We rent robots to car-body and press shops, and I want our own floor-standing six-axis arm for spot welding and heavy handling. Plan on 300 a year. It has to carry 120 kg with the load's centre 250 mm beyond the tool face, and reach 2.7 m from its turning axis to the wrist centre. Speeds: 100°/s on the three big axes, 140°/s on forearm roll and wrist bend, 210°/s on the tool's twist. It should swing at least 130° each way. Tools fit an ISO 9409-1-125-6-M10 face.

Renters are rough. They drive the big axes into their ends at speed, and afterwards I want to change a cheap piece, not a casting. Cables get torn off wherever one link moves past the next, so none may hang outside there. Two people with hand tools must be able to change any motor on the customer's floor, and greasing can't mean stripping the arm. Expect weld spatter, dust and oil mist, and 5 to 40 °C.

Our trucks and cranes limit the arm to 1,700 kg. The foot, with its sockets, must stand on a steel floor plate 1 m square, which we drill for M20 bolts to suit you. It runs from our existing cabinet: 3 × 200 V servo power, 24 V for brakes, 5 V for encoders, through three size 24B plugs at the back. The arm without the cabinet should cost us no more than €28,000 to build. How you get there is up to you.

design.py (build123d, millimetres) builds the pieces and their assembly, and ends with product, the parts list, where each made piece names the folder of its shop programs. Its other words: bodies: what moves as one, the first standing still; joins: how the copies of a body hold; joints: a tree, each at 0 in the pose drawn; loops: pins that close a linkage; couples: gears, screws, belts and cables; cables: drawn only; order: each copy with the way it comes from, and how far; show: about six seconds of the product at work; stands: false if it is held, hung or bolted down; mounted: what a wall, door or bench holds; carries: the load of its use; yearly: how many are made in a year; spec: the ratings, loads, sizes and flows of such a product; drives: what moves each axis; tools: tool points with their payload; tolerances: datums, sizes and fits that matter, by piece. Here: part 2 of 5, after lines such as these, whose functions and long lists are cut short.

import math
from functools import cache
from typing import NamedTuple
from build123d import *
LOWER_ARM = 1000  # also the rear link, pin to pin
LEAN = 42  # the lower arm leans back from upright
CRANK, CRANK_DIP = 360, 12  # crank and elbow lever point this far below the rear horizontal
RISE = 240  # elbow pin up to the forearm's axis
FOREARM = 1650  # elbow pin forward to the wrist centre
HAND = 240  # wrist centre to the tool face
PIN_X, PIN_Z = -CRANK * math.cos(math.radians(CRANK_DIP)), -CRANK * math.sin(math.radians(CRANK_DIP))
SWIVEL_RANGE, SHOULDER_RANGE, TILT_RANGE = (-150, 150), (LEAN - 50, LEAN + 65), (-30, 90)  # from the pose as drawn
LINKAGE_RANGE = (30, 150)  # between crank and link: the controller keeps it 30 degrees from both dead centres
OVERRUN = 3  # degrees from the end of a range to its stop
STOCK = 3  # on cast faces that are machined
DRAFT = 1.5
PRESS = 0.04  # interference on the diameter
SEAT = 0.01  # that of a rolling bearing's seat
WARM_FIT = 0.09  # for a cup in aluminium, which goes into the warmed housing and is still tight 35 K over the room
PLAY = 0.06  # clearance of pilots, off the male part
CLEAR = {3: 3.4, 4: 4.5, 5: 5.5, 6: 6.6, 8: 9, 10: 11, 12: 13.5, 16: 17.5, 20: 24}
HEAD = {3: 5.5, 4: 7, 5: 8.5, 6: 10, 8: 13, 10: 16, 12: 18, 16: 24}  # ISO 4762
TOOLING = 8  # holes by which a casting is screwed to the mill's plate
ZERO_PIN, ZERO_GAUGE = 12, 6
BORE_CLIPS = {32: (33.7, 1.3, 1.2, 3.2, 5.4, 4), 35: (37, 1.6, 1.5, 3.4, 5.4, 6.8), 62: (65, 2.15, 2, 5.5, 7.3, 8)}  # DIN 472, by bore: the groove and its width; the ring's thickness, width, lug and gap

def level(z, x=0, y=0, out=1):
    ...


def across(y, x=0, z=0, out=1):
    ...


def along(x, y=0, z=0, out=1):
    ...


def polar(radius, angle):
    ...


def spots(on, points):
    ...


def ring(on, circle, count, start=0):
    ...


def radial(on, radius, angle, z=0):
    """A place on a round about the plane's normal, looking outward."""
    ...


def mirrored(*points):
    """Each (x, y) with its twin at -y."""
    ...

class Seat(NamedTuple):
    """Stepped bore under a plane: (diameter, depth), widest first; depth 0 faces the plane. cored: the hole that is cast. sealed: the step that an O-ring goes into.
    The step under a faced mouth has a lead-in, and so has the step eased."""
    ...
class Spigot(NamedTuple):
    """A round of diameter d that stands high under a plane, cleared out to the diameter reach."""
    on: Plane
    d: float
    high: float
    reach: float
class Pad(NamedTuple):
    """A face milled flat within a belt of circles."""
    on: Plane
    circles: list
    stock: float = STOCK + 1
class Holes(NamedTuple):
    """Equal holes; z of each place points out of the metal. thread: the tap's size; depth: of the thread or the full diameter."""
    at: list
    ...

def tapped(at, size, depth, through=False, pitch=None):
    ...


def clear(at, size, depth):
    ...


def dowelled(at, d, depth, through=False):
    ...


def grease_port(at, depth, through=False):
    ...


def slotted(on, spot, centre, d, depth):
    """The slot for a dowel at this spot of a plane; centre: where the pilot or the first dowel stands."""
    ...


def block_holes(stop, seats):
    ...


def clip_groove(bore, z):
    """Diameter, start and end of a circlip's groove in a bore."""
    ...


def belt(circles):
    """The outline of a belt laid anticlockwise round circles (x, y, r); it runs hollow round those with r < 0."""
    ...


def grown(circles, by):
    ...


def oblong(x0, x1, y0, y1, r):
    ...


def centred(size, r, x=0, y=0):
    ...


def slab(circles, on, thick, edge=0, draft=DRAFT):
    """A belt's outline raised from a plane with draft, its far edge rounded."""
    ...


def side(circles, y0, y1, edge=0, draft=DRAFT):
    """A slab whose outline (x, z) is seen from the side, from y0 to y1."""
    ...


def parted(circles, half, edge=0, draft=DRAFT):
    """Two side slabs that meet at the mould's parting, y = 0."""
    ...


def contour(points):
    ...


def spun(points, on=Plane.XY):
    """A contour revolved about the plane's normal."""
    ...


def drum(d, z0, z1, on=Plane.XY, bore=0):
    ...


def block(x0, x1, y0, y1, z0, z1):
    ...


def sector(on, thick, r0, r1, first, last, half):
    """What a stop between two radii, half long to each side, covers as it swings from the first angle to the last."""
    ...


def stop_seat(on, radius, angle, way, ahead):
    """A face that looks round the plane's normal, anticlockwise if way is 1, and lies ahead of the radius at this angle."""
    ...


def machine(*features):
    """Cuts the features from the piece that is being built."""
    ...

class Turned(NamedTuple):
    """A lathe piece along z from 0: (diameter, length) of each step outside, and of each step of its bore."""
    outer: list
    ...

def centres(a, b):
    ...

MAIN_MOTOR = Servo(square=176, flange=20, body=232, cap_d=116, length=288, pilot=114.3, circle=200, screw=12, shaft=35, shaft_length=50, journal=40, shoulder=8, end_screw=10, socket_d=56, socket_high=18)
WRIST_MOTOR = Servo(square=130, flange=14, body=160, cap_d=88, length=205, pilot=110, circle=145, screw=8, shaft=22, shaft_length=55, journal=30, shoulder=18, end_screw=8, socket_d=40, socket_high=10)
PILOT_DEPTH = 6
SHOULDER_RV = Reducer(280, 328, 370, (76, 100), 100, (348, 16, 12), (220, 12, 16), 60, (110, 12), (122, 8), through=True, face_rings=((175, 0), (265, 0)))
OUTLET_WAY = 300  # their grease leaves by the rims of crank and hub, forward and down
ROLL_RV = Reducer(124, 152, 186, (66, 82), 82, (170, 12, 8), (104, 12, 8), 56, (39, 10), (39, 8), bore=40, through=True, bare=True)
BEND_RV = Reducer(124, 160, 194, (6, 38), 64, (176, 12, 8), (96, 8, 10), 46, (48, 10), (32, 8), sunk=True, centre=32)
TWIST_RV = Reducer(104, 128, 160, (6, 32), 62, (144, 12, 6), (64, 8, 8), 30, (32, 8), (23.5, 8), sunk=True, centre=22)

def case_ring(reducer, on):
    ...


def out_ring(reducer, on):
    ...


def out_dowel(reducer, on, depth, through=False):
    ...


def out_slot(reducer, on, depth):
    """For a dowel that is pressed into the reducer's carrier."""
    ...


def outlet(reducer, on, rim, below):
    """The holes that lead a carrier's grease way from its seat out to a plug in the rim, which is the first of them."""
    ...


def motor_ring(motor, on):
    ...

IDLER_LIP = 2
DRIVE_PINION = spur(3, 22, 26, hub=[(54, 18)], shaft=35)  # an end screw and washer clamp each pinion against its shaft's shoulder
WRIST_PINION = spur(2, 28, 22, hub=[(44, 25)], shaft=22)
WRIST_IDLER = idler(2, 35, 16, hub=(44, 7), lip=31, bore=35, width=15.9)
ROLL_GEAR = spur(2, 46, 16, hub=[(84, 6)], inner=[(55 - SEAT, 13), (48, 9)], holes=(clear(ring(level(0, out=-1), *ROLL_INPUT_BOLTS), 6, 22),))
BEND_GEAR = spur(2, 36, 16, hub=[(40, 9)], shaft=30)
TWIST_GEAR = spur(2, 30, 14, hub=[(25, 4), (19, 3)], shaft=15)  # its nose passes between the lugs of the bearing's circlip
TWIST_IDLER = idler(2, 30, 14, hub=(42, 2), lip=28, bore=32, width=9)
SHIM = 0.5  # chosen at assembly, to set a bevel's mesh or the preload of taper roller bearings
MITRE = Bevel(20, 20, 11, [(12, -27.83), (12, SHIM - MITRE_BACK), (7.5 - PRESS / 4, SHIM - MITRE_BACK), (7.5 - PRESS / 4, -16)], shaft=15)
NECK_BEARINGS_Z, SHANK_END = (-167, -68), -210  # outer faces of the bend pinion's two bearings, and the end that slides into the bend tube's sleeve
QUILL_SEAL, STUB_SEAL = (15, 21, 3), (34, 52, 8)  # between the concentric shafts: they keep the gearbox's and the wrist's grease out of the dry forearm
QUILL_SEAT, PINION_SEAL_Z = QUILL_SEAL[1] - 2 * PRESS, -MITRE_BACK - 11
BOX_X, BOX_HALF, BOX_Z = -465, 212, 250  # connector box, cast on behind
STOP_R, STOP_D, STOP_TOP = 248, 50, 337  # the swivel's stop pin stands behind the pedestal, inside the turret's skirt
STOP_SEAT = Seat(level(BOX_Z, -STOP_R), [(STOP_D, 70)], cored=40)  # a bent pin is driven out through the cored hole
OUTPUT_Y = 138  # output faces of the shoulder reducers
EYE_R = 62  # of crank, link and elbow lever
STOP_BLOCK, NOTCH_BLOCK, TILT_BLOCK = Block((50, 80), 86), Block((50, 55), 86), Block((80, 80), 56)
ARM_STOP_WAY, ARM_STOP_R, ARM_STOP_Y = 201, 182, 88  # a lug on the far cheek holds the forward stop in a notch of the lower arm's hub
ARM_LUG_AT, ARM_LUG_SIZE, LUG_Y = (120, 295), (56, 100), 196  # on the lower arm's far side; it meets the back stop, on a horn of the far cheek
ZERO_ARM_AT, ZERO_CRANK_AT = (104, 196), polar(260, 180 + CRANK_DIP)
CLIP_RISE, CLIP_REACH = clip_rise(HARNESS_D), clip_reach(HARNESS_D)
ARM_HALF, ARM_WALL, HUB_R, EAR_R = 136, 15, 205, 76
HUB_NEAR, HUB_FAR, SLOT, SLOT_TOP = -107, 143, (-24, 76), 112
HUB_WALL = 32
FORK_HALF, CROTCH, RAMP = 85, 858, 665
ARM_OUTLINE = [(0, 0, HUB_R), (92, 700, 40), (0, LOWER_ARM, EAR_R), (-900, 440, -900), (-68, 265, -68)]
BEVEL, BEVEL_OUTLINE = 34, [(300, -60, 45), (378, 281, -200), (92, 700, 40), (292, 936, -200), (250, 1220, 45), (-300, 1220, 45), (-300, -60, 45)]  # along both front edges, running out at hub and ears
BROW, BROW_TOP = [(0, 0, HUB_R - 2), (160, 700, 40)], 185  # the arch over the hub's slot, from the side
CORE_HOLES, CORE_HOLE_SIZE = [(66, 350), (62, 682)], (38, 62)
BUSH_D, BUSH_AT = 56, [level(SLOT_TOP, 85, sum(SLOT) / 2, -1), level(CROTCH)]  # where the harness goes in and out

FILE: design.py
NOTCH, NOTCH_R = (103, ARM_STOP_WAY - LEAN + SHOULDER_RANGE[1] + OVERRUN), 153  # for the forward stop, which meets its lower end
CRANK_STOP_R, CRANK_STOP_SPREAD = 147, 27  # a lug on the crank, square to its lever, has a stop block on each side and swings in a window of the hub's near wall
WINDOW, WINDOW_R = [180 + end + s * (OVERRUN + CRANK_STOP_SPREAD) for end, s in zip(LINKAGE_RANGE, (-1, 1))], (118, 183)
LEVER_RELIEF = (-32, 211, 62)  # the crank's lever swings this far while its stop block gives
ARM_LUG = centred(ARM_LUG_SIZE, 12, *ARM_LUG_AT)

HUB_SEAT = Seat(across(HUB_FAR), [(312, 0), (SHOULDER_RV.out_d, HUB_FAR - OUTPUT_Y)], cored=120)
HUB_BEARING_SEAT = Seat(across(HUB_NEAR, out=-1), [(226, 0), (190 - SEAT, 25)], cored=170)  # 1 deeper than the bearing, so that the two reducers alone place arm and crank
EAR_SEATS = [Seat(across(s * (ARM_HALF + 1), 0, LOWER_ARM, s), [(126, 0), (90, ARM_HALF - FORK_HALF + 2)], cored=82) for s in (-1, 1)]
HUB_CARRIER_ON = Plane(across(OUTPUT_Y).location * Rot(0, 0, 180 - OUTLET_WAY))
HUB_HOLES = tapped(out_ring(SHOULDER_RV, HUB_CARRIER_ON), 16, 32)
HUB_SLOT = out_slot(SHOULDER_RV, HUB_CARRIER_ON, 16)
HUB_OUTLET = outlet(SHOULDER_RV, HUB_CARRIER_ON, HUB_R - 4, 22)
EAR_OUTLETS_AT = [radial(across(s * (FORK_HALF + 14), 0, LOWER_ARM, -1), EAR_R - 3.4, 170) for s in (-1, 1)]  # between each bearing and its seal
EAR_OUTLETS = (grease_port(EAR_OUTLETS_AT, 10), Holes(EAR_OUTLETS_AT, 4, 29))
ARM_ZERO = dowelled([across(ARM_HALF, *ZERO_ARM_AT).location], ZERO_PIN, 16)
EAR_HOLES = [tapped(ring(seat.on, 108, 6, 30), 8, 16) for seat in EAR_SEATS]
LUG_FACE = Pad(across(LUG_Y), [(x, -z, r + 2) for x, z, r in ARM_LUG[::-1]])
LUG_HOLES = tapped(spots(LUG_FACE.on, [(120, -275), (120, -315)]), 8, 16)  # for a tool's hose clamp
FLANK_HOLE = tapped([across(-ARM_HALF, 152, 205, -1).location], 8, 16)
ARM_TOOLING = Holes([across(s * ARM_HALF, x, z, s).location for x, z in ((52, 272), (90, 520), (12, 790)) for s in (-1, 1)], TOOLING, 30)


def arm_bevels(inset=0):
    """What the bevels take off the skin or, further in, off the core."""
    ends = [(s * (ARM_HALF - BEVEL - inset), s * (ARM_HALF + 2 - inset)) for s in (-1, 1)]
    return [block(0, 230, *sorted(ys), 100, LOWER_ARM + 50).cut(side(BEVEL_OUTLINE, *ys, draft=45)).moved(Pos(-inset, 0, 0)) for ys in ends]


@cache
def lower_arm_skin():
    with BuildPart() as skin:
        add(parted(ARM_OUTLINE, ARM_HALF, 16, 2))
        add(arm_bevels(), mode=Mode.SUBTRACT)
        add(parted(BROW, 120, 0, 2) & slab([(0, -60, 110), (0, BROW_TOP - 95, 110)], along(172), 45, draft=45))
        add(spun([(0, 0), (HUB_R + 20, 0, 8), (HUB_R + 42, 40), (0, 40)], across(HUB_NEAR, out=-1)), mode=Mode.SUBTRACT)  # room for the crank
        add(side([LEVER_RELIEF], HUB_NEAR, -ARM_HALF - 5, draft=-DRAFT), mode=Mode.SUBTRACT)
        add(side([(0, 0, 111)], HUB_NEAR + 1, HUB_NEAR - STOCK))
        add(side([(0, 0, NOTCH_R - 1)], ARM_HALF - 1, HUB_FAR + STOCK))
        add(side([(*polar(r, NOTCH[1] + a), 6) for r, a in ((146, -2), (194, -2), (194, 9), (146, 16))], ARM_HALF - 24, HUB_FAR - 1, 3))  # the notch's end is as wide as its stop
        add(side(ARM_LUG, ARM_HALF - 20, LUG_Y + STOCK, 6))
        for seat in EAR_SEATS:
            add(slab([(0, 0, 62)], seat.on.offset(-8), 8 + STOCK))
    return skin.part


@cache
def lower_arm_room():
    """The cores: hub with its stops' notch and window, slot, hollow shank, fork and ramp, with their bores."""
    shank = [(120, 270, 30), (82, 680, 30), (0, CROTCH - 45, 20), (-900, 440, -900 - ARM_WALL), (46, 274, 28)]
    neck = [(150, SLOT_TOP + 38, 14), (110, 300, 20), (-68, 265, -88), (-88, SLOT_TOP + 34, 10)]
    ramp = [(200, RAMP - 70), (200, CROTCH + 20), (38, CROTCH + 20), (38, CROTCH - 6)]
    with BuildPart() as room:
        add(slab([(0, 0, HUB_R - 26)], across(HUB_NEAR + HUB_WALL), SLOT[1] - HUB_NEAR - HUB_WALL, draft=0) & block(-HUB_R, HUB_R, -HUB_R, HUB_R, -HUB_R, SLOT_TOP))
        add([block(*sorted((s * 108, s * HUB_R)), HUB_NEAR, SLOT[1], STOP_BLOCK.high / 2, STOP_BLOCK.high / 2 + 26) for s in (-1, 1)], mode=Mode.SUBTRACT)  # ribs at the window's ends
        add(spun([(0, -5), (150, -5), (125, 12, 20), (0, 12)], across(SLOT[1])) & block(-HUB_R, HUB_R, -HUB_R, HUB_R, -HUB_R, SLOT_TOP))  # the far wall is dished
        add(side(neck, 112, HUB_NEAR + 26, 5, 0))
        add(sector(across(SLOT[1] - 8, out=-1), -ARM_HALF / 2, NOTCH_R - 20, HUB_R, *NOTCH, 16), mode=Mode.SUBTRACT)  # the notch's wall
        add(sector(across(ARM_STOP_Y - 4, out=-1), -ARM_HALF / 2, NOTCH_R, HUB_R + 10, *NOTCH, 0))
        add(sector(across(SLOT[0] + 2, out=-1), SLOT[0] - HUB_NEAR + 30, *WINDOW_R, *WINDOW, STOP_BLOCK.high / 2))
        add(slab(oblong(*SLOT, -HUB_R - 60, SLOT_TOP - 1, 36), along(-HUB_R - 30), 2 * HUB_R + 60, draft=0))
        add(parted(shank, ARM_HALF - ARM_WALL - 3, 10, 2).cut(*arm_bevels(11)))
        add(slab(oblong(-FORK_HALF, FORK_HALF, CROTCH, LOWER_ARM + 150, 48), along(-130), 330, draft=0))
        add(Solid.extrude(contour(ramp).moved(Pos(0, -FORK_HALF - 6, 0)), (0, 2 * FORK_HALF + 12, 0)) & slab(oblong(-FORK_HALF, FORK_HALF, 550, 1000, 5), along(0), 200, draft=0))
        add([drum(BUSH_D, -deep, 5, at) for at, deep in zip(BUSH_AT, (60, 70))])
        add(drum(HUB_SEAT.cored, SLOT[1] - 5, HUB_FAR + 30, across(0)))
        add(drum(HUB_BEARING_SEAT.cored, -SLOT[0] - 5, -HUB_NEAR + 30, across(0, out=-1)))
        add(drum(EAR_SEATS[0].cored, -ARM_HALF - 30, ARM_HALF + 30, across(0, 0, LOWER_ARM)))
        for x, z in CORE_HOLES:
            add(side([(x, z + s * (CORE_HOLE_SIZE[1] - CORE_HOLE_SIZE[0]) / 2, CORE_HOLE_SIZE[0] / 2) for s in (-1, 1)], -ARM_HALF - 30, ARM_HALF + 30, draft=0))
    return room.part


def make_lower_arm():
    with BuildPart() as arm:
        add(lower_arm_skin())
        add(lower_arm_room(), mode=Mode.SUBTRACT)
        machine(HUB_SEAT, HUB_BEARING_SEAT, *EAR_SEATS, LUG_FACE, HUB_HOLES, HUB_SLOT, *EAR_HOLES, LUG_HOLES, FLANK_HOLE, ARM_TOOLING, ARM_ZERO, *HUB_OUTLET, *EAR_OUTLETS)
    return arm.part


# ---------------------------------------------------------------- crank, about the shoulder axis, and rear link, z from its lower pin
CRANK_Y, CRANK_R = (-143, -111), 203
PIN_HEAD_Y, PIN_HEAD_D, PIN_SEAT_D, PIN_BOSS_R = CRANK_Y[0] + 4, 80, 65, 50  # the link's pins
CRANK_OUTLINE = [(0, 0, CRANK_R), (*polar(332, 146 + CRANK_DIP), -120), (PIN_X, PIN_Z, EYE_R), (*polar(332, 214 + CRANK_DIP), -120)]
CRANK_SEAT = Seat(across(CRANK_Y[0], out=-1), [(312, 0), (SHOULDER_RV.out_d, -OUTPUT_Y - CRANK_Y[0])], cored=110)
CRANK_SPIGOT = Spigot(across(HUB_NEAR + 23), 150 + SEAT, 19, 176)
CRANK_PIN_SEAT = Seat(across(CRANK_Y[0], PIN_X, PIN_Z, -1), [(2 * PIN_BOSS_R + 2, 0), (PIN_HEAD_D + 1, PIN_HEAD_Y - CRANK_Y[0]), (PIN_SEAT_D, 34)], cored=56, eased=PIN_SEAT_D)
CRANK_PIN_FACE = Seat(across(CRANK_Y[1], PIN_X, PIN_Z), CRANK_PIN_SEAT.steps[:1], CRANK_PIN_SEAT.cored)
CRANK_CARRIER_ON = Plane(across(-OUTPUT_Y, out=-1).location * Rot(0, 0, OUTLET_WAY - 180))
CRANK_HOLES = tapped(out_ring(SHOULDER_RV, CRANK_CARRIER_ON), 16, CRANK_Y[1] + OUTPUT_Y, through=True)
CRANK_SLOT = out_slot(SHOULDER_RV, CRANK_CARRIER_ON, 16)
CRANK_OUTLET = outlet(SHOULDER_RV, CRANK_CARRIER_ON, CRANK_R, 12)
CRANK_ZERO = dowelled(spots(across(CRANK_Y[0], out=-1), [ZERO_CRANK_AT]), ZERO_PIN, CRANK_Y[1] - CRANK_Y[0], through=True)
CRANK_STOP = Plane(across(CRANK_Y[1]).location * Rot(0, 0, 90 - CRANK_DIP))
CRANK_LUG_HIGH = STOP_BLOCK.size[1] + 4
CRANK_LUG_FEET = [stop_seat(CRANK_STOP, CRANK_STOP_R, s * CRANK_STOP_SPREAD, s, -STOP_BLOCK.high / 2) for s in (-1, 1)]
CRANK_LUG_SEATS = [Plane(foot.location * Rot(s * DRAFT, 0, 0) * Pos(0, -s * CRANK_LUG_HIGH / 2)) for foot, s in zip(CRANK_LUG_FEET, (-1, 1))]
CRANK_BLOCK_HOLES = block_holes(STOP_BLOCK, CRANK_LUG_SEATS)
CRANK_TOOLING = Holes(spots(across(CRANK_Y[0], out=-1), [polar(178, 180 + CRANK_DIP + a) for a in range(0, 360, 60)]), TOOLING, CRANK_Y[1] - CRANK_Y[0])
LINK_Y, LINK_HALF, LINK_WEB = -76, 33, 3  # its middle; half its width, and half that of the shoulder between its bearings
LINK_KNEE, LINK_BOW = (-16, 164, 110), (246, LOWER_ARM / 2, 450)  # the arcs of its centre line: near each eye, and at the middle
LINK_DEPTHS = (76, 96, 110)  # at the eye, the knee and the middle: it is deepest where it stands furthest from its pins' line
LINK_SEATS = [Seat(across(s * LINK_HALF, 0, z, s), [(2 * EYE_R + 6, 0), (90, 8), (80 - SEAT, LINK_HALF - LINK_WEB)], cored=70, eased=80 - SEAT) for s in (-1, 1) for z in (0, LOWER_ARM)]
LINK_PORTS_AT = [radial(across(s * (LINK_HALF - 11.5), 0, z, -1), EYE_R - 0.6, angle) for s in (1, -1) for z, angle in ((0, 250), (LOWER_ARM, 110))]  # nipples, outlets: grease passes both bearings of an eye
LINK_PORTS = (grease_port(LINK_PORTS_AT, 10), Holes(LINK_PORTS_AT, 4, EYE_R - 38))
LINK_TOOLING = Holes(spots(across(-LINK_HALF, out=-1), [(-160, 250), (-160, LOWER_ARM - 250)]), TOOLING, 2 * LINK_HALF)


@cache
def crank_skin():
    middle = sum(CRANK_Y) / 2
    wedge = [CRANK_STOP.to_local_coords(foot.from_local_coords((x, 0, -4))) for foot, ends in zip(CRANK_LUG_FEET, ((-24, 21), (21, -24))) for x in ends]
    with BuildPart() as skin:
        for y in CRANK_Y:
            add(side(CRANK_OUTLINE, middle, y, 5, 2))
            add(side([(PIN_X, PIN_Z, PIN_BOSS_R)], middle, y + math.copysign(STOCK, y - middle)))
        add(side([(0, 0, 155)], middle, CRANK_Y[0] - STOCK))
        add(side([(0, 0, 82)], middle, HUB_NEAR + 23 + STOCK))
        add(slab([(p.X, p.Y, 4) for p in wedge], CRANK_STOP, CRANK_LUG_HIGH))
    return skin.part


def crank_room():
    return [drum(seat.cored, -175, -55, across(0, seat.on.origin.X, seat.on.origin.Z)) for seat in (CRANK_SEAT, CRANK_PIN_SEAT)]


def make_crank():
    with BuildPart() as crank:
        add(crank_skin())
        add(crank_room(), mode=Mode.SUBTRACT)
        machine(CRANK_SEAT, CRANK_SPIGOT, CRANK_PIN_SEAT, CRANK_PIN_FACE, CRANK_HOLES, CRANK_SLOT, CRANK_TOOLING, CRANK_ZERO, CRANK_BLOCK_HOLES, *CRANK_OUTLET)
    return crank.part


@cache
def link_skin():
    (x, z, r), (eye, knee, middle) = LINK_KNEE, (depth / 2 for depth in LINK_DEPTHS)
    edge = lambda s: [(x, z, knee + s * r), (*LINK_BOW[:2], middle + s * LINK_BOW[2]), (x, LOWER_ARM - z, knee + s * r)]
    with BuildPart() as skin:
        with BuildSketch(Plane.XZ):
            add(belt([(0, 0, eye), *edge(-1), (0, LOWER_ARM, eye), *edge(1)[::-1]]))
        extrude(amount=LINK_HALF - 1)
        draft(skin.faces().sort_by(Axis.Y)[1:-1], Plane.XZ, 2)
        fillet(skin.faces().sort_by(Axis.Y)[0].edges(), 20)
        mirror(about=Plane.XZ)
        for end in (0, LOWER_ARM):
            add(parted([(0, end, EYE_R)], LINK_HALF + STOCK, 2, 2))
    return skin.part


def link_room():
    return [drum(LINK_SEATS[0].cored, -55, 55, across(0, 0, z)) for z in (0, LOWER_ARM)]


def make_link():
    with BuildPart() as link:
        add(link_skin())
        add(link_room(), mode=Mode.SUBTRACT)
        machine(*LINK_SEATS, *LINK_PORTS, LINK_TOOLING)
    return link.part


# ---------------------------------------------------------------- elbow bracket, about the elbow pin
LUG_HALF, KEEL_HALF, KEEL_SLOT, LUG_R = 80, 76, 38, 70
SADDLE_X, SADDLE_HALF, SADDLE_Z = (-134, 112), 118, (100, 124)
LEVER_Y = (-158, CRANK_Y[1])
LEVER = [(PIN_X, PIN_Z, EYE_R), (-122, 80, 30), (-262, 78, 30)]
LEVER_BRIDGE = [(-235, 18, 30), (-108, 58, 18), (-104, 112, 14), (-245, 78, 28)]  # its back runs up to the saddle's top
LEVER_WEB = [*grown([(0, 0, LUG_R), LEVER_BRIDGE[2], LEVER_BRIDGE[0]], -2), (-152, -86, -100)]  # the near cheek sweeps into the bridge's underside, clear of the lower arm's crotch
LEVER_POCKET = [(-232, 26, 18), (-186, 58, 22), (-240, 74, 13)]  # it leaves the bridge solid where it meets cheek and saddle
SADDLE_SPOTS = mirrored(*[(x, 99) for x in (-62, -10, 42, 94)])
SADDLE_DOWELS = [(-36, 99), (68, -99)]
BRACKET_TOP = Pad(level(SADDLE_Z[1]), oblong(SADDLE_X[0] - 8, SADDLE_X[1] + 8, -SADDLE_HALF - 8, SADDLE_HALF + 8, 10), stock=STOCK + 3)
LUG_SEATS = [Seat(across(-LUG_HALF, out=-1), [(100, 0), (50, 2 * LUG_HALF - 13)], cored=40), Seat(across(LUG_HALF), [(100, 0), (52, 14)], cored=40)]
LEVER_SEAT = Seat(across(LEVER_Y[0], PIN_X, PIN_Z, -1), [CRANK_PIN_SEAT.steps[0], (PIN_HEAD_D + 1, PIN_HEAD_Y - LEVER_Y[0]), (PIN_SEAT_D, LEVER_Y[1] - LEVER_Y[0] + 2)], CRANK_PIN_SEAT.cored, eased=PIN_SEAT_D)
LEVER_FACE = CRANK_PIN_FACE
SADDLE_SCREW_SEATS = [Seat(Plane(place), [(22, 0)]) for place in spots(level(SADDLE_Z[0], out=-1), SADDLE_SPOTS)]
BRACKET_HOLES = clear(spots(level(SADDLE_Z[0], out=-1), SADDLE_SPOTS), 12, SADDLE_Z[1] - SADDLE_Z[0] + STOCK)
BRACKET_DOWELS = dowelled(spots(BRACKET_TOP.on, SADDLE_DOWELS), 10, 14)
SLOT_ROOF = 72
BRACKET_CLIP = Plane((-115, 0, SLOT_ROOF), (-1, 0, 0), (0, 0, -1))
BRACKET_CLIP_HOLE = tapped(spots(BRACKET_CLIP, [(0, -CLIP_REACH)]), 6, 14)
BRACKET_TOOLING = Holes([across(y, x, z, math.copysign(1, y)).location for x, y, z in [(-300, LEVER_Y[0], 10), *((x, s * KEEL_HALF, 62) for x in (-66, -22, 22, 66) for s in (-1, 1))]], TOOLING, 54)
SADDLE_TOOLING = [Holes(spots(BRACKET_TOP.on, [(-70, 0), (70, 0), *SADDLE_SPOTS]), 16, 6, False), Holes(spots(BRACKET_TOP.on, [(-70, 0), (70, 0)]), TOOLING, SADDLE_Z[1] - SLOT_ROOF)]

@cache
def bracket_skin():
    keel = [(0, 0, LUG_R), (78, 92, 22), (-112, 92, 22), (-112, 45, 22)]
    with BuildPart() as skin:
        add(parted(keel, KEEL_HALF, 8))
        add(parted(oblong(*SADDLE_X, SADDLE_Z[0] - 4, SADDLE_Z[1] + STOCK + 2, 6), SADDLE_HALF, 0, 1))
        add(side(LEVER_BRIDGE, -KEEL_SLOT + 10, LEVER_Y[1] - 2, 0, 1))
        add(side(LEVER_WEB, -KEEL_SLOT + 10, -KEEL_HALF, 8))
        add(side(LEVER, LEVER_Y[1], LEVER_Y[0], 10))
        add(side([(PIN_X, PIN_Z, PIN_BOSS_R)], LEVER_Y[1] + STOCK, LEVER_Y[0] - STOCK))
        add(parted([(0, 0, 49)], LUG_HALF + STOCK))
    return skin.part


@cache
def bracket_room():
    with BuildPart() as room:
        add([slab(oblong(-KEEL_SLOT, KEEL_SLOT, -120, SLOT_ROOF, r), along(-290), long, draft=0) for r, long in ((4, 205), (34, 420))])  # the harness passes between the cheeks; in front of its clip the roof is arched
        add(side(LEVER_POCKET, 0, LEVER_Y[0] + 24, 8))
        add(drum(LUG_SEATS[0].cored, -110, 110, across(0)))
        add(drum(LEVER_SEAT.cored, LEVER_Y[0] - 30, 0, across(0, PIN_X, PIN_Z)))
    return room.part


def make_elbow_bracket():
    with BuildPart() as bracket:
        add(bracket_skin())
        add(bracket_room(), mode=Mode.SUBTRACT)
        machine(BRACKET_TOP, *LUG_SEATS, LEVER_SEAT, LEVER_FACE, *SADDLE_SCREW_SEATS, BRACKET_HOLES, BRACKET_DOWELS, BRACKET_CLIP_HOLE, BRACKET_TOOLING, *SADDLE_TOOLING)
    return bracket.part


# ---------------------------------------------------------------- elbow housing and its lid, on the forearm's axis above the elbow pin
BARREL_R, NOSE_X = 106, 180
GEARBOX_X, GEARBOX_HIGH, WING_Y, WING_Z = (-138, -46), 107, 265, (-94, 76)
FLOOR_X, LID_X, TWIST_MOTOR_X = -56, -160, -235  # gearbox floor, and the motors' faces
ROLL_OUT_X = FLOOR_X + ROLL_RV.flange[0]
ROLL_CUPS_X, NOSE_SEAL = (61.5, 137), (140, 165, 12)  # the backs of the forearm's two taper roller bearings, whose pressure lines meet the axis about 130 apart
IDLERS_Y = centres(ROLL_GEAR, WRIST_IDLER), -centres(BEND_GEAR, WRIST_IDLER)  # roll, bend
WRIST_MOTORS_Y = [y + math.copysign(centres(WRIST_IDLER, WRIST_PINION), y) for y in IDLERS_Y]
WING = [(92, 18 - GEARBOX_HIGH), (WING_Y - 16, WING_Z[0] + 16), (WING_Y - 16, WING_Z[1] - 16), (92, GEARBOX_HIGH - 18)]
WINGS = [(y, z, 16) for y, z in [*WING, (0, GEARBOX_HIGH - 16), *((-y, z) for y, z in WING[::-1]), (0, 16 - GEARBOX_HIGH)]]
GEAR_ROOM = [(0, -17, 80), (202, -20, 26), (202, 20, 26), (0, 17, 80), (-202, 20, 26), (-202, -20, 26)]
LID_SPOTS = mirrored(*[(s * y, z) for y, z in ((246, 52), (172, 76), (80, 92)) for s in (1, -1)])
LID_DOWEL_SPOTS = [(246, 0), (-246, 0)]
PAD_Z = SADDLE_Z[1] - RISE
ROOT_RING, ROLL_ZERO_WAY = (190, 18, 10), 40  # the screws that hold the forearm on its spindle
# Rolling brings each of them in line with a hole in the far side of the nose. It is tightened or drawn out from a trough behind that, and a boss bridges the hole
TROUGH, TROUGH_Y, NOSE_BRIDGE = oblong(20, 128, -12, 12, 4), 86, oblong(116, 178, -34, 34, 12)

HOUSING_BACK = Pad(along(GEARBOX_X[0], out=-1), centred((2 * WING_Y + 8, 2 * GEARBOX_HIGH + 8), 20))
ROLL_SEAT = Seat(along(FLOOR_X, out=-1), [(190, 0), (ROLL_RV.body_d, 20)], cored=ROLL_RV.body_d - 2 * STOCK, sealed=ROLL_RV.body_d)
REAR_CUP_SEAT = Seat(along(ROLL_CUPS_X[0] - 25, out=-1), [(140 - WARM_FIT, 25)], cored=126)  # its lead-in is cast
NOSE_SEAT = Seat(along(NOSE_X), [(2 * BARREL_R + 8, 0), (NOSE_SEAL[1] - WARM_FIT, NOSE_X - ROLL_CUPS_X[1])], cored=150)
HOUSING_PAD = BRACKET_TOP._replace(on=level(PAD_Z, out=-1))
LID_HOLES = tapped(spots(HOUSING_BACK.on, LID_SPOTS), 8, 20)
LID_DOWELS = dowelled(spots(HOUSING_BACK.on, LID_DOWEL_SPOTS), 8, 12)
ROLL_CASE_HOLES = tapped(case_ring(ROLL_RV, ROLL_SEAT.on), 8, 21)
SADDLE_HOLES = tapped(spots(HOUSING_PAD.on, SADDLE_SPOTS), 12, 29)
PAD_DOWELS = [(x, -y) for x, y in SADDLE_DOWELS]
HOUSING_DOWEL = dowelled(spots(HOUSING_PAD.on, PAD_DOWELS[:1]), 10, 14)
HOUSING_SLOT = slotted(HOUSING_PAD.on, *PAD_DOWELS[::-1], HOUSING_DOWEL.d, HOUSING_DOWEL.depth)
GEARBOX_PORTS_AT = [Plane((-104, (a[0] + b[0]) / 2, (a[1] + b[1]) / 2), (1, 0, 0), (0, b[1] - a[1], a[0] - b[0])).offset(16).location for a, b in (WING[2:], WING[:2])]  # on the far wing's sloping faces
NOSE_PORT_AT, BARREL_DRAIN_AT = radial(along(0), BARREL_R, -30, NOSE_X - NOSE_SEAL[2] - 4), radial(along(0), BARREL_R, -25, 14)
HOUSING_PORTS = (grease_port([*GEARBOX_PORTS_AT, NOSE_PORT_AT], 10), Holes(GEARBOX_PORTS_AT, 8, 48), Holes([NOSE_PORT_AT], 5, 26), grease_port([BARREL_DRAIN_AT], 19, through=True))
HOUSING_ZERO = dowelled([radial(along(0), BARREL_R, ROLL_ZERO_WAY, NOSE_X - 10)], ZERO_GAUGE, 8)
ROOT_ACCESS = Holes([along(NOSE_X, ROOT_RING[0] / 2).location], HEAD[8] + 1, 54)
HOUSING_TOOLING = [Holes([level(z + 3 * s, -84, y, s).location for y in (-244, 244) for s, z in zip((1, -1), WING_Z[::-1])], 12, (WING_Z[1] - WING_Z[0]) / 2 + 3),
                   Holes([along(sum(GEARBOX_X) / 2 + s * 52, y, -28, s).location for y in (-244, 244) for s in (1, -1)], TOOLING, 52)]
HOUSING_TOOLING_HEADS = Holes(spots(HOUSING_BACK.on, [(y, 28) for y in (-244, 244)]), 13, 8, False)

LID_FACE = HOUSING_BACK._replace(on=along(GEARBOX_X[0]))
WRIST_MOTOR_SEATS = [Seat(along(x, y, out=-1), [(WRIST_MOTOR.pilot, PILOT_DEPTH)], cored=66) for x, y in [*((LID_X, y) for y in WRIST_MOTORS_Y), (TWIST_MOTOR_X, 0)]]
IDLER_SEATS = [Seat(along(GEARBOX_X[0], y), [(32, 13)], eased=32) for y in IDLERS_Y]
LID_BACKS = [Pad(along(LID_X, out=-1), oblong(*sorted((s * 68, s * (WING_Y + 4))), -GEARBOX_HIGH - 2, GEARBOX_HIGH + 2, 1)) for s in (-1, 1)]
LID_TOWER = Pad(WRIST_MOTOR_SEATS[2].on, oblong(-68, 68, -68, 68, 5))
WRIST_MOTOR_HOLES = [tapped(motor_ring(WRIST_MOTOR, seat.on), 8, GEARBOX_X[0] - LID_X + 2 * (k == 2), through=k < 2) for k, seat in enumerate(WRIST_MOTOR_SEATS)]
IDLER_SCREW_HOLES = tapped([seat.on.offset(-13).location for seat in IDLER_SEATS], 6, GEARBOX_X[0] - LID_X - 13, through=True)
LID_SCREW_HOLES = clear(spots(along(LID_X, out=-1), LID_SPOTS), 8, GEARBOX_X[0] - LID_X)
LID_DOWEL_HOLE = dowelled(spots(LID_FACE.on, LID_DOWEL_SPOTS[:1]), 8, GEARBOX_X[0] - LID_X + STOCK, through=True)
LID_SLOT = slotted(LID_FACE.on, *LID_DOWEL_SPOTS[::-1], LID_DOWEL_HOLE.d, GEARBOX_X[0] - LID_X + 1)
LID_TOOLING = [Holes(ring(on, 92, 4, 45), d, depth, d == TOOLING) for on, d, depth in ((LID_FACE.on, TOOLING, 49), (LID_TOWER.on, TOOLING, 49), (LID_FACE.on, 13, 8), (LID_TOWER.on, 13, 14))]


@cache
def housing_skin():
    back, front = GEARBOX_X
    with BuildPart() as skin:
        add(slab(WINGS, along(back - STOCK), front - back + STOCK + 4.5, 14, 0) & parted(oblong(back - 20, front + 4, -130, 130, 6), WING_Y + 5, 0, 1))
        add(spun([(0, front - 5), (BARREL_R, front - 5), (BARREL_R, 40), (BARREL_R - 2, 46, 5), (BARREL_R - 2, NOSE_X - 34, 5), (BARREL_R, NOSE_X - 28), (BARREL_R, NOSE_X + STOCK), (0, NOSE_X + STOCK)], along(0)))
        add(spun([(0, front - 20), (BARREL_R + 24, front - 20), (BARREL_R + 24, front), (BARREL_R - 0.5, front + 4, 18), (BARREL_R - 2, front + 26), (0, front + 26)], along(0))
            & parted(oblong(back, NOSE_X, -86, 86, 6), WING_Y, 0, 2))  # the barrel's blend into the wings
        add(parted(oblong(*SADDLE_X, PAD_Z - STOCK - 2, PAD_Z + 48, 14), SADDLE_HALF, 8, 1))
        add(side(NOSE_BRIDGE, TROUGH_Y, BARREL_R + 12, 8))
        add(side(TROUGH, TROUGH_Y, BARREL_R + 14, draft=-DRAFT), mode=Mode.SUBTRACT)
    return skin.part


@cache
def housing_room():
    cored, (rear, front), mouth = ROLL_SEAT.cored / 2, ROLL_CUPS_X, REAR_CUP_SEAT.on.origin.X
    cups = [seat.steps[-1][0] / 2 - STOCK for seat in (REAR_CUP_SEAT, NOSE_SEAT)]
    with BuildPart() as room:
        add(slab(GEAR_ROOM, along(GEARBOX_X[0] - 40), FLOOR_X - STOCK - GEARBOX_X[0] + 40, 3, 0))
        add(spun([(0, FLOOR_X - 40), (95.5, FLOOR_X - 40), (95.5, FLOOR_X - STOCK), (cored, FLOOR_X - STOCK), (cored, FLOOR_X + 20), (78, FLOOR_X + 20), (78, FLOOR_X + 34), (88, FLOOR_X + 50, 8), (88, mouth, 8),
                  (cups[0] + 6, mouth), (cups[0], mouth + 6), (cups[0], rear - STOCK), (REAR_CUP_SEAT.cored / 2, rear - STOCK), (REAR_CUP_SEAT.cored / 2, rear + 12), (88, rear + 16, 10), (88, front - 14, 8),
                  (NOSE_SEAT.cored / 2, front - 12), (NOSE_SEAT.cored / 2, front + STOCK), (cups[1], front + STOCK), (cups[1], NOSE_X + 40), (0, NOSE_X + 40)], along(0)))
        add(slab(oblong(-65, 65, -98, 0, 8), along(FLOOR_X + 26), 58, 6, 0))
        add(side(grown(TROUGH, 10), TROUGH_Y + 4, TROUGH_Y - 10, 3), mode=Mode.SUBTRACT)
    return room.part


def make_elbow_housing():
    with BuildPart() as housing:
        add(housing_skin())
        add(housing_room(), mode=Mode.SUBTRACT)
        machine(HOUSING_BACK, ROLL_SEAT, REAR_CUP_SEAT, NOSE_SEAT, HOUSING_PAD)
        machine(LID_HOLES, LID_DOWELS, ROLL_CASE_HOLES, SADDLE_HOLES, HOUSING_DOWEL, HOUSING_SLOT, *HOUSING_PORTS, HOUSING_ZERO, ROOT_ACCESS, *HOUSING_TOOLING, HOUSING_TOOLING_HEADS)
    return housing.part


@cache
def lid_skin():
    with BuildPart() as skin:
        add(slab(WINGS, along(GEARBOX_X[0] + STOCK), LID_X - GEARBOX_X[0] - 2 * STOCK))
        add(slab(oblong(-67, 67, -67, 67, 14), along(LID_X), TWIST_MOTOR_X - LID_X - STOCK))
    return skin.part


def lid_room():
    return [drum(seat.cored, seat.on.origin.X - 25, GEARBOX_X[0] + 25, along(0, seat.on.origin.Y)) for seat in WRIST_MOTOR_SEATS]


def make_gearbox_lid():
    with BuildPart() as lid:
        add(lid_skin())
        add(lid_room(), mode=Mode.SUBTRACT)
        machine(LID_FACE, *LID_BACKS, LID_TOWER, *WRIST_MOTOR_SEATS, *IDLER_SEATS, *WRIST_MOTOR_HOLES, IDLER_SCREW_HOLES, LID_SCREW_HOLES, LID_DOWEL_HOLE, LID_SLOT, *LID_TOOLING)
    return lid.part


# ---------------------------------------------------------------- forearm, in the same frame
ROOT_X, TIP_X = NOSE_X + 25, FOREARM - 180
ROOT_R, TUBE_R, TIP_R = 105, (76, 49), 72
SPLICE_X, SPLICE_WEB = 495, 43
PILOT_D, PILOT_HIGH, ROOT_PILOT_D = 90, 5, 150
ROOT_DOWEL_AT = [(-ROOT_RING[0] / 2, 0)]
SPLICE_RING, SPLICE_DOWELS_AT = (116, 12, 15), [(66, 0), (-66, 0)]
ROOT_FACE = Seat(along(ROOT_X, out=-1), [(2 * ROOT_R + 8, 0), (ROOT_PILOT_D, PILOT_HIGH + 1)], cored=ROOT_PILOT_D - 2 * STOCK)
ROOT_HOLES = tapped(ring(ROOT_FACE.on, *ROOT_RING), 8, 24)
ROOT_SLOT = slotted(ROOT_FACE.on, *ROOT_DOWEL_AT, (0, 0), 10, 14)
SPLICE_SEAT = Seat(along(SPLICE_X), [(2 * TUBE_R[0] + 16, 0), (PILOT_D, PILOT_HIGH + 1)], cored=PILOT_D - 2 * STOCK)
SPLICE_BACK = Seat(along(SPLICE_X - SPLICE_WEB - 2, out=-1), [(140, 2)], SPLICE_SEAT.cored)  # the screws' washers bear here
SPLICE_SPOTS = ring(along(SPLICE_X - SPLICE_WEB, out=-1), *SPLICE_RING)
SPLICE_CLEAR = clear(ring(SPLICE_SEAT.on, *SPLICE_RING), 10, SPLICE_WEB + 1)
SPLICE_HOLES = tapped(ring(along(SPLICE_X, out=-1), *SPLICE_RING), 10, 28)
SPLICE_DOWEL_HOLES = dowelled(spots(along(SPLICE_X, out=-1), SPLICE_DOWELS_AT), 8, 13)  # in the tube
SPLICE_SLOTS = [slotted(SPLICE_SEAT.on, spot, (0, 0), SPLICE_DOWEL_HOLES.d, SPLICE_DOWEL_HOLES.depth) for spot in SPLICE_DOWELS_AT]  # in the root
TUBE_SPIGOTS = [Spigot(along(x + out * PILOT_HIGH, out=out), PILOT_D - PLAY, PILOT_HIGH, 2 * r + 10) for x, out, r in ((SPLICE_X, -1, TUBE_R[0]), (TIP_X, 1, TIP_R))]
TUBE_BORES = (76, 56)
TIP_SPOTS = ring(along(TIP_X - 20, out=-1), 122, 8, 22.5)
TIP_HOLES = clear([place * Pos(0, 0, -20) * Rot(180, 0, 0) for place in TIP_SPOTS], 8, 21)
NECK_DOWEL_AT = [(61, 0)]  # it carries the roll torque into the wrist
TIP_DOWEL_HOLE = dowelled(spots(along(TIP_X), NECK_DOWEL_AT), 8, 12)


@cache
def forearm_root_skin():
    return spun([(0, ROOT_X - STOCK), (ROOT_R, ROOT_X - STOCK), (ROOT_R - 1, ROOT_X + 42, 14), (97, ROOT_X + 58, 30), (TUBE_R[0] + 6, 450, 400), (TUBE_R[0] + 3, SPLICE_X + STOCK), (0, SPLICE_X + STOCK)], along(0))


def forearm_root_room():
    mouth, bore, web = ROOT_FACE.cored / 2, SPLICE_SEAT.cored / 2, SPLICE_BACK.on.origin.X
    return spun([(0, ROOT_X - 50), (mouth, ROOT_X - 50), (mouth, ROOT_X + 42, 6), (82, ROOT_X + 62, 12), (71.5, web - 30, 200), (71.5, web), (bore, web), (bore, SPLICE_X + 50), (0, SPLICE_X + 50)], along(0))


def make_forearm_root():
    with BuildPart() as root:
        add(forearm_root_skin())
        add(forearm_root_room(), mode=Mode.SUBTRACT)
        machine(ROOT_FACE, SPLICE_SEAT, SPLICE_BACK, ROOT_HOLES, ROOT_SLOT, SPLICE_CLEAR, *SPLICE_SLOTS)
    return root.part


@cache
def forearm_skin():
    rear, front = (spigot.on.origin.X for spigot in TUBE_SPIGOTS)
    return spun([(0, rear), (TUBE_R[0], rear), (TUBE_R[0], SPLICE_X), (TUBE_R[1], TIP_X - 72, 60), (TIP_R, TIP_X - 22, 12), (TIP_R, front), (0, front)], along(0))


@cache
def forearm_room():
    rear, front = (d / 2 for d in TUBE_BORES)
    with BuildPart() as room:
        add(spun([(0, SPLICE_X - 50), (rear, SPLICE_X - 50), (rear, SPLICE_X + 38, 8), (TUBE_R[0] - 14, SPLICE_X + 62, 20), (TUBE_R[1] - 12, TIP_X - 70, 30), (front, TIP_X - 35, 10), (front, TIP_X + 50), (0, TIP_X + 50)], along(0)))
        for place in TIP_SPOTS:  # pockets for the screws' heads and washers
            add(slab([(0, 0, 9), (20, 0, 9)], Plane(place.position, Vector(0, place.position.Y, place.position.Z), (-1, 0, 0)), 80, draft=0))
    return room.part


def make_forearm():
    with BuildPart() as forearm:
        add(forearm_skin())
        add(forearm_room(), mode=Mode.SUBTRACT)
        machine(*TUBE_SPIGOTS, SPLICE_HOLES, SPLICE_DOWEL_HOLES, TIP_HOLES, TIP_DOWEL_HOLE)
    return forearm.part


# ---------------------------------------------------------------- wrist body, yoke and side plate, about the wrist centre
WRIST_R, WRIST_HUB_R, NECK_R, NECK_X = 98, 68, 47, TIP_X - FOREARM
BEND_OUT_Y, PLATE_Y, DRUM_Y = -106, (-122, -102), -6
BEND_SEAT_Y = BEND_OUT_Y + BEND_RV.flange[1]
YOKE_Y, POCKET_Y, BOSS_Y = (53, 92), 70, 69
BRIDGE_X, BRIDGE_HIGH, HAND_R = (92, 140), 72, 80
CROSS_X = 2 * centres(TWIST_GEAR, TWIST_IDLER)  # the second cross shaft
TWIST_OUT_X = HAND - 22
TWIST_SEAT_X = TWIST_OUT_X - TWIST_RV.flange[1]
CROSS_BEARINGS_Y, CLIP_Y = (36, 56), 65

WRIST_SEAT = Seat(across(BEND_SEAT_Y, out=-1), [(2 * WRIST_R + 8, 0), (BEND_RV.body_d, 27)], cored=BEND_RV.body_d - 2 * STOCK, sealed=BEND_RV.body_d)
NECK_SEAT = Seat(along(NECK_X, out=-1), [(2 * TIP_R + 8, 0), (PILOT_D, PILOT_HIGH + 1), (62 - SEAT, NECK_BEARINGS_Z[1] - NECK_X)], cored=56, eased=62 - SEAT)
NECK_LAND = Seat(along(-48), [(56, 21)], cored=50, stock=1)  # the shoulder of the front bearing, through which the pinion's teeth pass
NECK_CLIP_GROOVE = clip_groove(62, NECK_BEARINGS_Z[0] - BORE_CLIPS[62][1])
WRIST_BOSS = Spigot(across(BOSS_Y), 50 + SEAT, BOSS_Y - YOKE_Y[0], 66)
WRIST_CROSS_SEAT = Seat(WRIST_BOSS.on, [(32, BOSS_Y - CROSS_BEARINGS_Y[0]), (27, 39)], cored=20)
BEND_CASE_HOLES = tapped(case_ring(BEND_RV, WRIST_SEAT.on), 8, 18)
NECK_HOLES = tapped(ring(along(NECK_X, out=-1), 122, 8, 22.5), 8, 20, through=True)
NECK_DOWEL_HOLE = dowelled(spots(along(NECK_X, out=-1), NECK_DOWEL_AT), 8, 20, through=True)
BODY_DRAIN = grease_port([level(-WRIST_HUB_R - 1, 0, 18, -1).location], 12, through=True)  # grease leaves the bend reducer and its bevels here
BODY_ZERO = dowelled([level(-WRIST_R, 0, -40, -1).location], ZERO_GAUGE, 8)

CHEEK_OUTLINE = [(0, 0, 60), (BRIDGE_X[1] + 4, -38, 22), (BRIDGE_X[1] + 4, 38, 22)]
GEAR_POCKET = [(0, 0, 43), (CROSS_X, 0, 36)]
COVER_SPOTS = mirrored((-36, 36), (30, 50), (92, 49), (154, 36))
YOKE_FACE = Pad(across(YOKE_Y[1]), grown(CHEEK_OUTLINE, 16))
YOKE_FLOOR = Pad(across(POCKET_Y), GEAR_POCKET, stock=YOKE_Y[1] - POCKET_Y + 1)
YOKE_BEARING_SEAT = Seat(YOKE_FLOOR.on, [(80 - SEAT, POCKET_Y - YOKE_Y[0] + 1)], cored=72)
YOKE_CROSS_SEAT = Seat(across(POCKET_Y, CROSS_X), [(32, POCKET_Y - CROSS_BEARINGS_Y[0]), (27, 40)])
TWIST_SEAT = Seat(along(TWIST_SEAT_X), [(2 * HAND_R + 8, 0), (TWIST_RV.body_d, 31)], cored=TWIST_RV.body_d - 2 * STOCK, sealed=TWIST_RV.body_d)
BRIDGE_FACE = Pad(across(PLATE_Y[1], out=-1), oblong(BRIDGE_X[0] - 6, BRIDGE_X[1] + 6, -BRIDGE_HIGH - 4, BRIDGE_HIGH + 4, 5))
BRIDGE_SPOTS, BRIDGE_DOWELS = mirrored((120, 24), (118, 52)), mirrored((108, 38))  # the dowels clock the side plate, and share the bend's torque with the screws
BRIDGE_POSITION = 0.02  # the zone of their holes, in yoke and side plate
BRIDGE_HOLES = tapped(spots(BRIDGE_FACE.on, BRIDGE_SPOTS), 10, 23)
BRIDGE_DOWEL_HOLES = dowelled(spots(BRIDGE_FACE.on, BRIDGE_DOWELS), 10, 14)
TWIST_CASE_HOLES = tapped(case_ring(TWIST_RV, TWIST_SEAT.on), 6, 17)
COVER_HOLES = tapped(spots(YOKE_FACE.on, COVER_SPOTS), 5, 12)
IDLER_PIN_HOLE = dowelled([across(POCKET_Y, CROSS_X / 2).location], 15, POCKET_Y - YOKE_Y[0], through=True)
YOKE_PORT_AT = [Pos(116, 0, -BRIDGE_HIGH - 1) * Rot(181, 0, 0) * Pos(0, -18)]  # on the bridge's drafted underside: grease enters the twist reducer here
YOKE_PORT = (grease_port(YOKE_PORT_AT, 12), Holes(YOKE_PORT_AT, 8, 50))
YOKE_ZERO = dowelled([across(HAND_R, TWIST_SEAT_X - 9).location], ZERO_GAUGE, 6)

SIDE_PLATE = [(0, 0, WRIST_R), (112, -150, -78), (BRIDGE_X[1] - 16, 16 - BRIDGE_HIGH, 16), (BRIDGE_X[1] - 16, BRIDGE_HIGH - 16, 16), (112, 150, -78)]
PLATE_FACE = Pad(across(PLATE_Y[1]), oblong(-WRIST_R - 3, BRIDGE_X[1] + 3, -WRIST_R - 3, WRIST_R + 3, 20))
PLATE_SEAT = Seat(PLATE_FACE.on, [(BEND_RV.out_d, PLATE_Y[1] - BEND_OUT_Y), (74, PLATE_Y[1] - BEND_OUT_Y + 5)])  # the recess leads from the nipple to the carrier's grease way
PLATE_SCREW_SEATS = [Seat(Plane(place), [(18, 10)]) for place in out_ring(BEND_RV, across(PLATE_Y[0], out=-1)) + spots(across(PLATE_Y[0], out=-1), BRIDGE_SPOTS)]
PLATE_HOLES = clear([seat.on.offset(-10).location for seat in PLATE_SCREW_SEATS], 10, 14)
PLATE_DOWEL_HOLES = dowelled(spots(PLATE_FACE.on, BRIDGE_DOWELS), 10, 12)
PLATE_SLOT = out_slot(BEND_RV, across(BEND_OUT_Y), 9)
PLATE_PORT = grease_port([across(PLATE_Y[0], 28, out=-1).location], 11, through=True)
PLATE_ZERO = dowelled([level(-WRIST_R, 0, sum(PLATE_Y) / 2, -1).location], ZERO_GAUGE, 8)
BODY_CLIP_GROOVE = clip_groove(32, CLIP_Y)


@cache
def wrist_body_skin():
    with BuildPart() as skin:
        add(spun([(0, BEND_SEAT_Y - STOCK), (WRIST_R - 1, BEND_SEAT_Y - STOCK), (WRIST_R + 0.5, DRUM_Y - 2, 16), (WRIST_HUB_R + 1.5, DRUM_Y + 2, 6), (WRIST_HUB_R, 45, 8), (30, 50.5), (29, BOSS_Y + STOCK), (0, BOSS_Y + STOCK)], across(0)))
        add(spun([(0, NECK_X - STOCK), (TIP_R, NECK_X - STOCK), (TIP_R, NECK_X + 16.5, 4), (NECK_R, NECK_X + 20.5, 6), (NECK_R, -40), (0, -40)], along(0)))
    return skin.part


@cache
def wrist_body_room():
    cored = WRIST_SEAT.cored / 2
    with BuildPart() as room:
        add(spun([(0, BEND_SEAT_Y - 40), (cored, BEND_SEAT_Y - 40), (cored, BEND_SEAT_Y + 29, 3), (58, BEND_SEAT_Y + 30, 3), (57, 32, 8), (WRIST_CROSS_SEAT.cored / 2, 32), (WRIST_CROSS_SEAT.cored / 2, BOSS_Y + 20), (0, BOSS_Y + 20)], across(0)))
        add([drum(seat.cored, NECK_X - 45, end, along(0)) for seat, end in ((NECK_SEAT, NECK_BEARINGS_Z[1] - STOCK), (NECK_LAND, -30))])
    return room.part


def make_wrist_body():
    with BuildPart() as body:
        add(wrist_body_skin())
        add(wrist_body_room(), mode=Mode.SUBTRACT)
        machine(WRIST_SEAT, NECK_SEAT, NECK_LAND, WRIST_BOSS, WRIST_CROSS_SEAT, BEND_CASE_HOLES, NECK_HOLES, NECK_DOWEL_HOLE, BODY_DRAIN, BODY_ZERO)
        add([drum(*BODY_CLIP_GROOVE, across(0)), drum(*NECK_CLIP_GROOVE, along(0))], mode=Mode.SUBTRACT)
    return body.part


@cache
def yoke_skin():
    bridge = oblong(*BRIDGE_X, -BRIDGE_HIGH - 1, BRIDGE_HIGH + 1, 16)
    with BuildPart() as skin:
        add(side(bridge, 0, PLATE_Y[1] - STOCK, 0, 1))
        add(side(bridge, 0, YOKE_Y[0] + 10, 9, 1))
        add(side(grown(CHEEK_OUTLINE, 1), YOKE_Y[0], YOKE_Y[1] + STOCK))
        add(side([(CROSS_X, 0, 42)], 0, YOKE_Y[0] + 1))
        add(spun([(0, BRIDGE_X[0] + 14), (BRIDGE_HIGH - 3, BRIDGE_X[0] + 14), (BRIDGE_HIGH + 2, 146, 20), (HAND_R, 160, 15), (HAND_R, TWIST_SEAT_X + STOCK), (0, TWIST_SEAT_X + STOCK)], along(0)))
    return skin.part


@cache
def yoke_room():
    """The cores: mitre chamber and reducer seat; the room of the wrist body; the bearing's eye."""
    with BuildPart() as room:
        add(drum(TWIST_SEAT.cored, TWIST_SEAT_X - 33, TWIST_SEAT_X + 40, along(0)))
        add(side([(CROSS_X, 0, 30)], 6, 31, 0, 0))
        add(slab(oblong(-32, 33, -32, 32, 8), along(BRIDGE_X[0] + 22), 50, draft=0))
        add(side([(0, 0, WRIST_R + 3.5)], PLATE_Y[1] - 25, DRUM_Y + 4, 0, 0))
        add(side(oblong(-80, 76, -90, 90, 5), DRUM_Y, YOKE_Y[0], 0, 0))
        add(drum(YOKE_BEARING_SEAT.cored, YOKE_Y[0] - 1, YOKE_Y[1] + 30, across(0)))
        add(side(grown(GEAR_POCKET, -STOCK), POCKET_Y + STOCK, YOKE_Y[1] + 30, 0, 0))
    return room.part


def make_yoke():
    with BuildPart() as yoke:
        add(yoke_skin())
        add(yoke_room(), mode=Mode.SUBTRACT)
        machine(YOKE_FACE, YOKE_FLOOR, YOKE_BEARING_SEAT, YOKE_CROSS_SEAT, TWIST_SEAT, BRIDGE_FACE)
        machine(BRIDGE_HOLES, BRIDGE_DOWEL_HOLES, TWIST_CASE_HOLES, COVER_HOLES, IDLER_PIN_HOLE, *YOKE_PORT, YOKE_ZERO)
        add(drum(*BODY_CLIP_GROOVE, across(0, CROSS_X)), mode=Mode.SUBTRACT)
    return yoke.part


@cache
def side_plate_skin():
    return side(SIDE_PLATE, PLATE_Y[1] + STOCK, PLATE_Y[0], 7, 2)


def make_side_plate():
    with BuildPart() as plate:
        add(side_plate_skin())
        machine(PLATE_FACE, PLATE_SEAT, *PLATE_SCREW_SEATS, PLATE_HOLES, PLATE_DOWEL_HOLES, PLATE_SLOT, PLATE_PORT, PLATE_ZERO)
    return plate.part


# ---------------------------------------------------------------- lathe pieces
CABLE_TUBE = Turned([(100 + 2 * PRESS, 8), (90, 222)], [(80, 230)])
TUBE_LINER, LINER_MOUTHS = Turned([(80 + 2 * PRESS, 236), (88, 8)], [(72, 244)]), (3, 7)  # the harness touches only this; the radii of its lower and upper mouth
PLATE_O_RING = 320
MOTOR_PLATE = Turned([(SHOULDER_RV.flange_d - 3 * PLAY, 4.5), (388, 17.5), (256, 15)], [(PLATE_O_RING + 5, 2), (290, 1.5), (90, 27.5), (MAIN_MOTOR.pilot, PILOT_DEPTH)])  # it bears on the reducer alone; the recesses take the O-ring and lead the grease
MOTOR_PLATE_HOLES = (clear(case_ring(SHOULDER_RV, level(22)), 12, 22), tapped(motor_ring(MAIN_MOTOR, level(37)), 12, 23), grease_port(spots(level(22), [polar(137, a) for a in (0, 90)]), 20, through=True))
IDLER_PIN = Turned([(38, 3), (30 - SEAT, 23.8), (25 + PRESS, 23)])
DRIVE_END_WASHER = Turned([(DRIVE_PINION.shaft - 3 * PLAY, 1.5), (45, 6)], [(CLEAR[MAIN_MOTOR.end_screw], 7.5)])  # the pilots stop short of the shafts' ends
WRIST_END_WASHER = Turned([(WRIST_PINION.shaft - 3 * PLAY, 9), (30, 5)], [(CLEAR[WRIST_MOTOR.end_screw], 14)])
IDLER_WASHER = Turned([(20, 5)], [(CLEAR[6], 5)])
ELBOW_PIN = Turned([(50 + SEAT, 35), (50 + PRESS, 2 * LUG_HALF), (50 + SEAT, 35)])
ELBOW_SPACER = Turned([(70, 17)], [(50 + PLAY, 17)])
ELBOW_ROLLER = Turned([(70, 2 * KEEL_SLOT - 2)], [(50.4, 2 * KEEL_SLOT - 2)])  # the harness rolls over it, and never touches the pin
ELBOW_CAP = Turned([(90 - PLAY, 18.25 - SHIM), (124, 11)], [(80, 12), (0, 17.25 - SHIM)])
ELBOW_CAP_HOLES = (clear(ring(level(ELBOW_CAP.length), 108, 6, 30), 8, 11), grease_port([level(ELBOW_CAP.length).location], ELBOW_CAP.inner[1][1], through=True))
SWIVEL_STOP = Turned([(STOP_D + SEAT, STOP_TOP - BOX_Z + STOP_SEAT.steps[0][1])])  # it takes the drive's peak torque; a runaway at speed bends it, and not the castings
LINK_PIN = Turned([(PIN_HEAD_D, PIN_HEAD_Y - CRANK_Y[0]), (PIN_SEAT_D + 1.5 * PRESS, CRANK_Y[1] - PIN_HEAD_Y - 0.5), (50 - SEAT, 56.5)])
LINK_PIN_HOLES = (tapped([level(LINK_PIN.length).location], 16, 29),)
LINK_SEAL = (75, 90, 8)
LINK_SPACER = Turned([(LINK_SEAL[0], 10), (62, 2)], [(50 + PLAY, 12)])
CONE_SPACER = Turned([(57, 2 * LINK_WEB)], [(50 + PLAY, 2 * LINK_WEB)])  # the link screw clamps both cones against it; it is ground to the length that sets them
LINK_WASHER = Turned(LINK_SPACER.outer[::-1], [(CLEAR[16], LINK_SPACER.length)])

# The roll tube is the forearm's spindle. The hub clamps its rear cone over a shim, and is screwed and dowelled to it and to the reducer's carrier
ROLL_HUB_X, ROLL_TUBE_X, HUB_RING = ROLL_OUT_X - 4, ROLL_OUT_X + 22, (78, 6, 30)
TUBE_BEARING_X = 62
ROLL_HUB = Turned([(134, 24), (118, 6)], [(ROLL_RV.out_d, 4), (46, 22), (100, 4)])
ROLL_HUB_HOLES = (tapped(out_ring(ROLL_RV, level(4, out=-1)), 8, 14), clear(ring(level(4, out=-1), *HUB_RING), 10, 22), out_dowel(ROLL_RV, level(4, out=-1), 22, through=True))
ROLL_HUB_SLOT = out_slot(ROLL_RV, level(4, out=-1), 9)  # in the mouth of the hole for the tube's dowel
ROLL_HUB_SEATS = [Seat(Plane(place), [(18, 11)]) for place in ROLL_HUB_HOLES[1].at]

ROLL_TUBE = Turned([(100 - PLAY, 4), (100 + SEAT, 28), (112, 71), (120 + SEAT, 31), (NOSE_SEAL[0], 17), (2 * ROOT_R, 22), (ROOT_PILOT_D - PLAY, PILOT_HIGH)],
                   [(STUB_SEAL[1], STUB_SEAL[2] + 1), (46, TUBE_BEARING_X - ROLL_TUBE_X - STUB_SEAL[2] - 1), (62 - SEAT, 14), (80, 126), (130, 8)])
ROLL_FLANGE_ON = level(ROOT_X - 22 - ROLL_TUBE_X, out=-1)
ROLL_TUBE_HOLES = (tapped(ring(level(0, out=-1), *HUB_RING), 10, 22), out_dowel(ROLL_RV, level(0, out=-1), 12), clear(ring(ROLL_FLANGE_ON, *ROOT_RING), 8, 22),
                   dowelled(spots(ROLL_FLANGE_ON.offset(-22).rotated((180, 0, 0)), ROOT_DOWEL_AT), 10, 12), dowelled([radial(ROLL_FLANGE_ON, ROOT_R, -ROLL_ZERO_WAY, -11)], ZERO_GAUGE, 8))
ROLL_TUBE_SEATS = [Seat(Plane(place), [(16, 9)]) for place in ROLL_TUBE_HOLES[2].at]
IDLER_PINS = [Turned([(32 + PRESS, 13), *neck, (15 - SEAT, 15.9)]) for neck in ([(28, 22), (20, 4 + IDLER_LIP)], [(20, 1 + IDLER_LIP)])]  # roll, bend
IDLER_PIN_HOLES = [clear([level(pin.length).location], 6, pin.length) for pin in IDLER_PINS]

# The wrist plugs in: its pinion's shank and its twist stub slide, keyed, into sleeves on the forearm's two long shafts
STUB_X, NEEDLE_SEAT, NEEDLE_LONG = -141, 21 - PRESS / 2, 16  # the seat is for a sealed drawn cup HK1516-2RS
BEND_STUB = Turned([(30 - PLAY, 2.4), (28.6, 1.6), (30 - PLAY, 25), (30 + SEAT, 13), (34, 161), (35 + SEAT, 14), (40, 21), (30 - PLAY, 40)],
                   [(QUILL_SEAT, 4), (18.5, 258), (NEEDLE_SEAT, NEEDLE_LONG)])  # groove: DIN 471, 30 shaft
BEND_TUBE_X, BEND_TUBE_D, BEND_TUBE_WALL = (STUB_X + BEND_STUB.length - 40, FOREARM + SHANK_END - 2), 35, 3
BEND_TUBE_LENGTH = BEND_TUBE_X[1] - BEND_TUBE_X[0]
BEND_TUBE_SOCKET = (30, 42)  # bore and depth, for the stub
BEND_SLEEVE = Turned([(44, 78)], [(BEND_TUBE_D + PLAY, 38), (30, 40)])
BEND_SLEEVE_X = BEND_TUBE_X[1] - BEND_SLEEVE.inner[0][1]
TWIST_SHAFT_X, TWIST_SHAFT_D = (-176, FOREARM - 240), 15  # a quill: it floats 2 each way, between the motor's shaft and the stub
TWIST_SHAFT_LENGTH = TWIST_SHAFT_X[1] - TWIST_SHAFT_X[0]
TWIST_SHAFT_LEAD = (0.45, 2)  # the cone that leads it through the seals
TWIST_SLEEVE, TWIST_SLEEVE_X = Turned([(24, 50)], [(TWIST_SHAFT_D + PRESS, 50)]), TWIST_SHAFT_X[1] - 26
TWIST_STUB_Z = TWIST_SHAFT_X[1] + 2 - FOREARM
TWIST_STUB = Turned([(15 - SEAT, SHANK_END - 3 - TWIST_STUB_Z), (18, 3), (15 + SEAT, MITRE.back[-1][1] - SHANK_END)])
SHAFT_BUSH = Turned([(28.6, 9.5), (22, 6), (28.6, 9.5)], [(TWIST_SHAFT_D + 0.3, 25)])  # it slides into the tube any way round; two pins in its groove keep its place
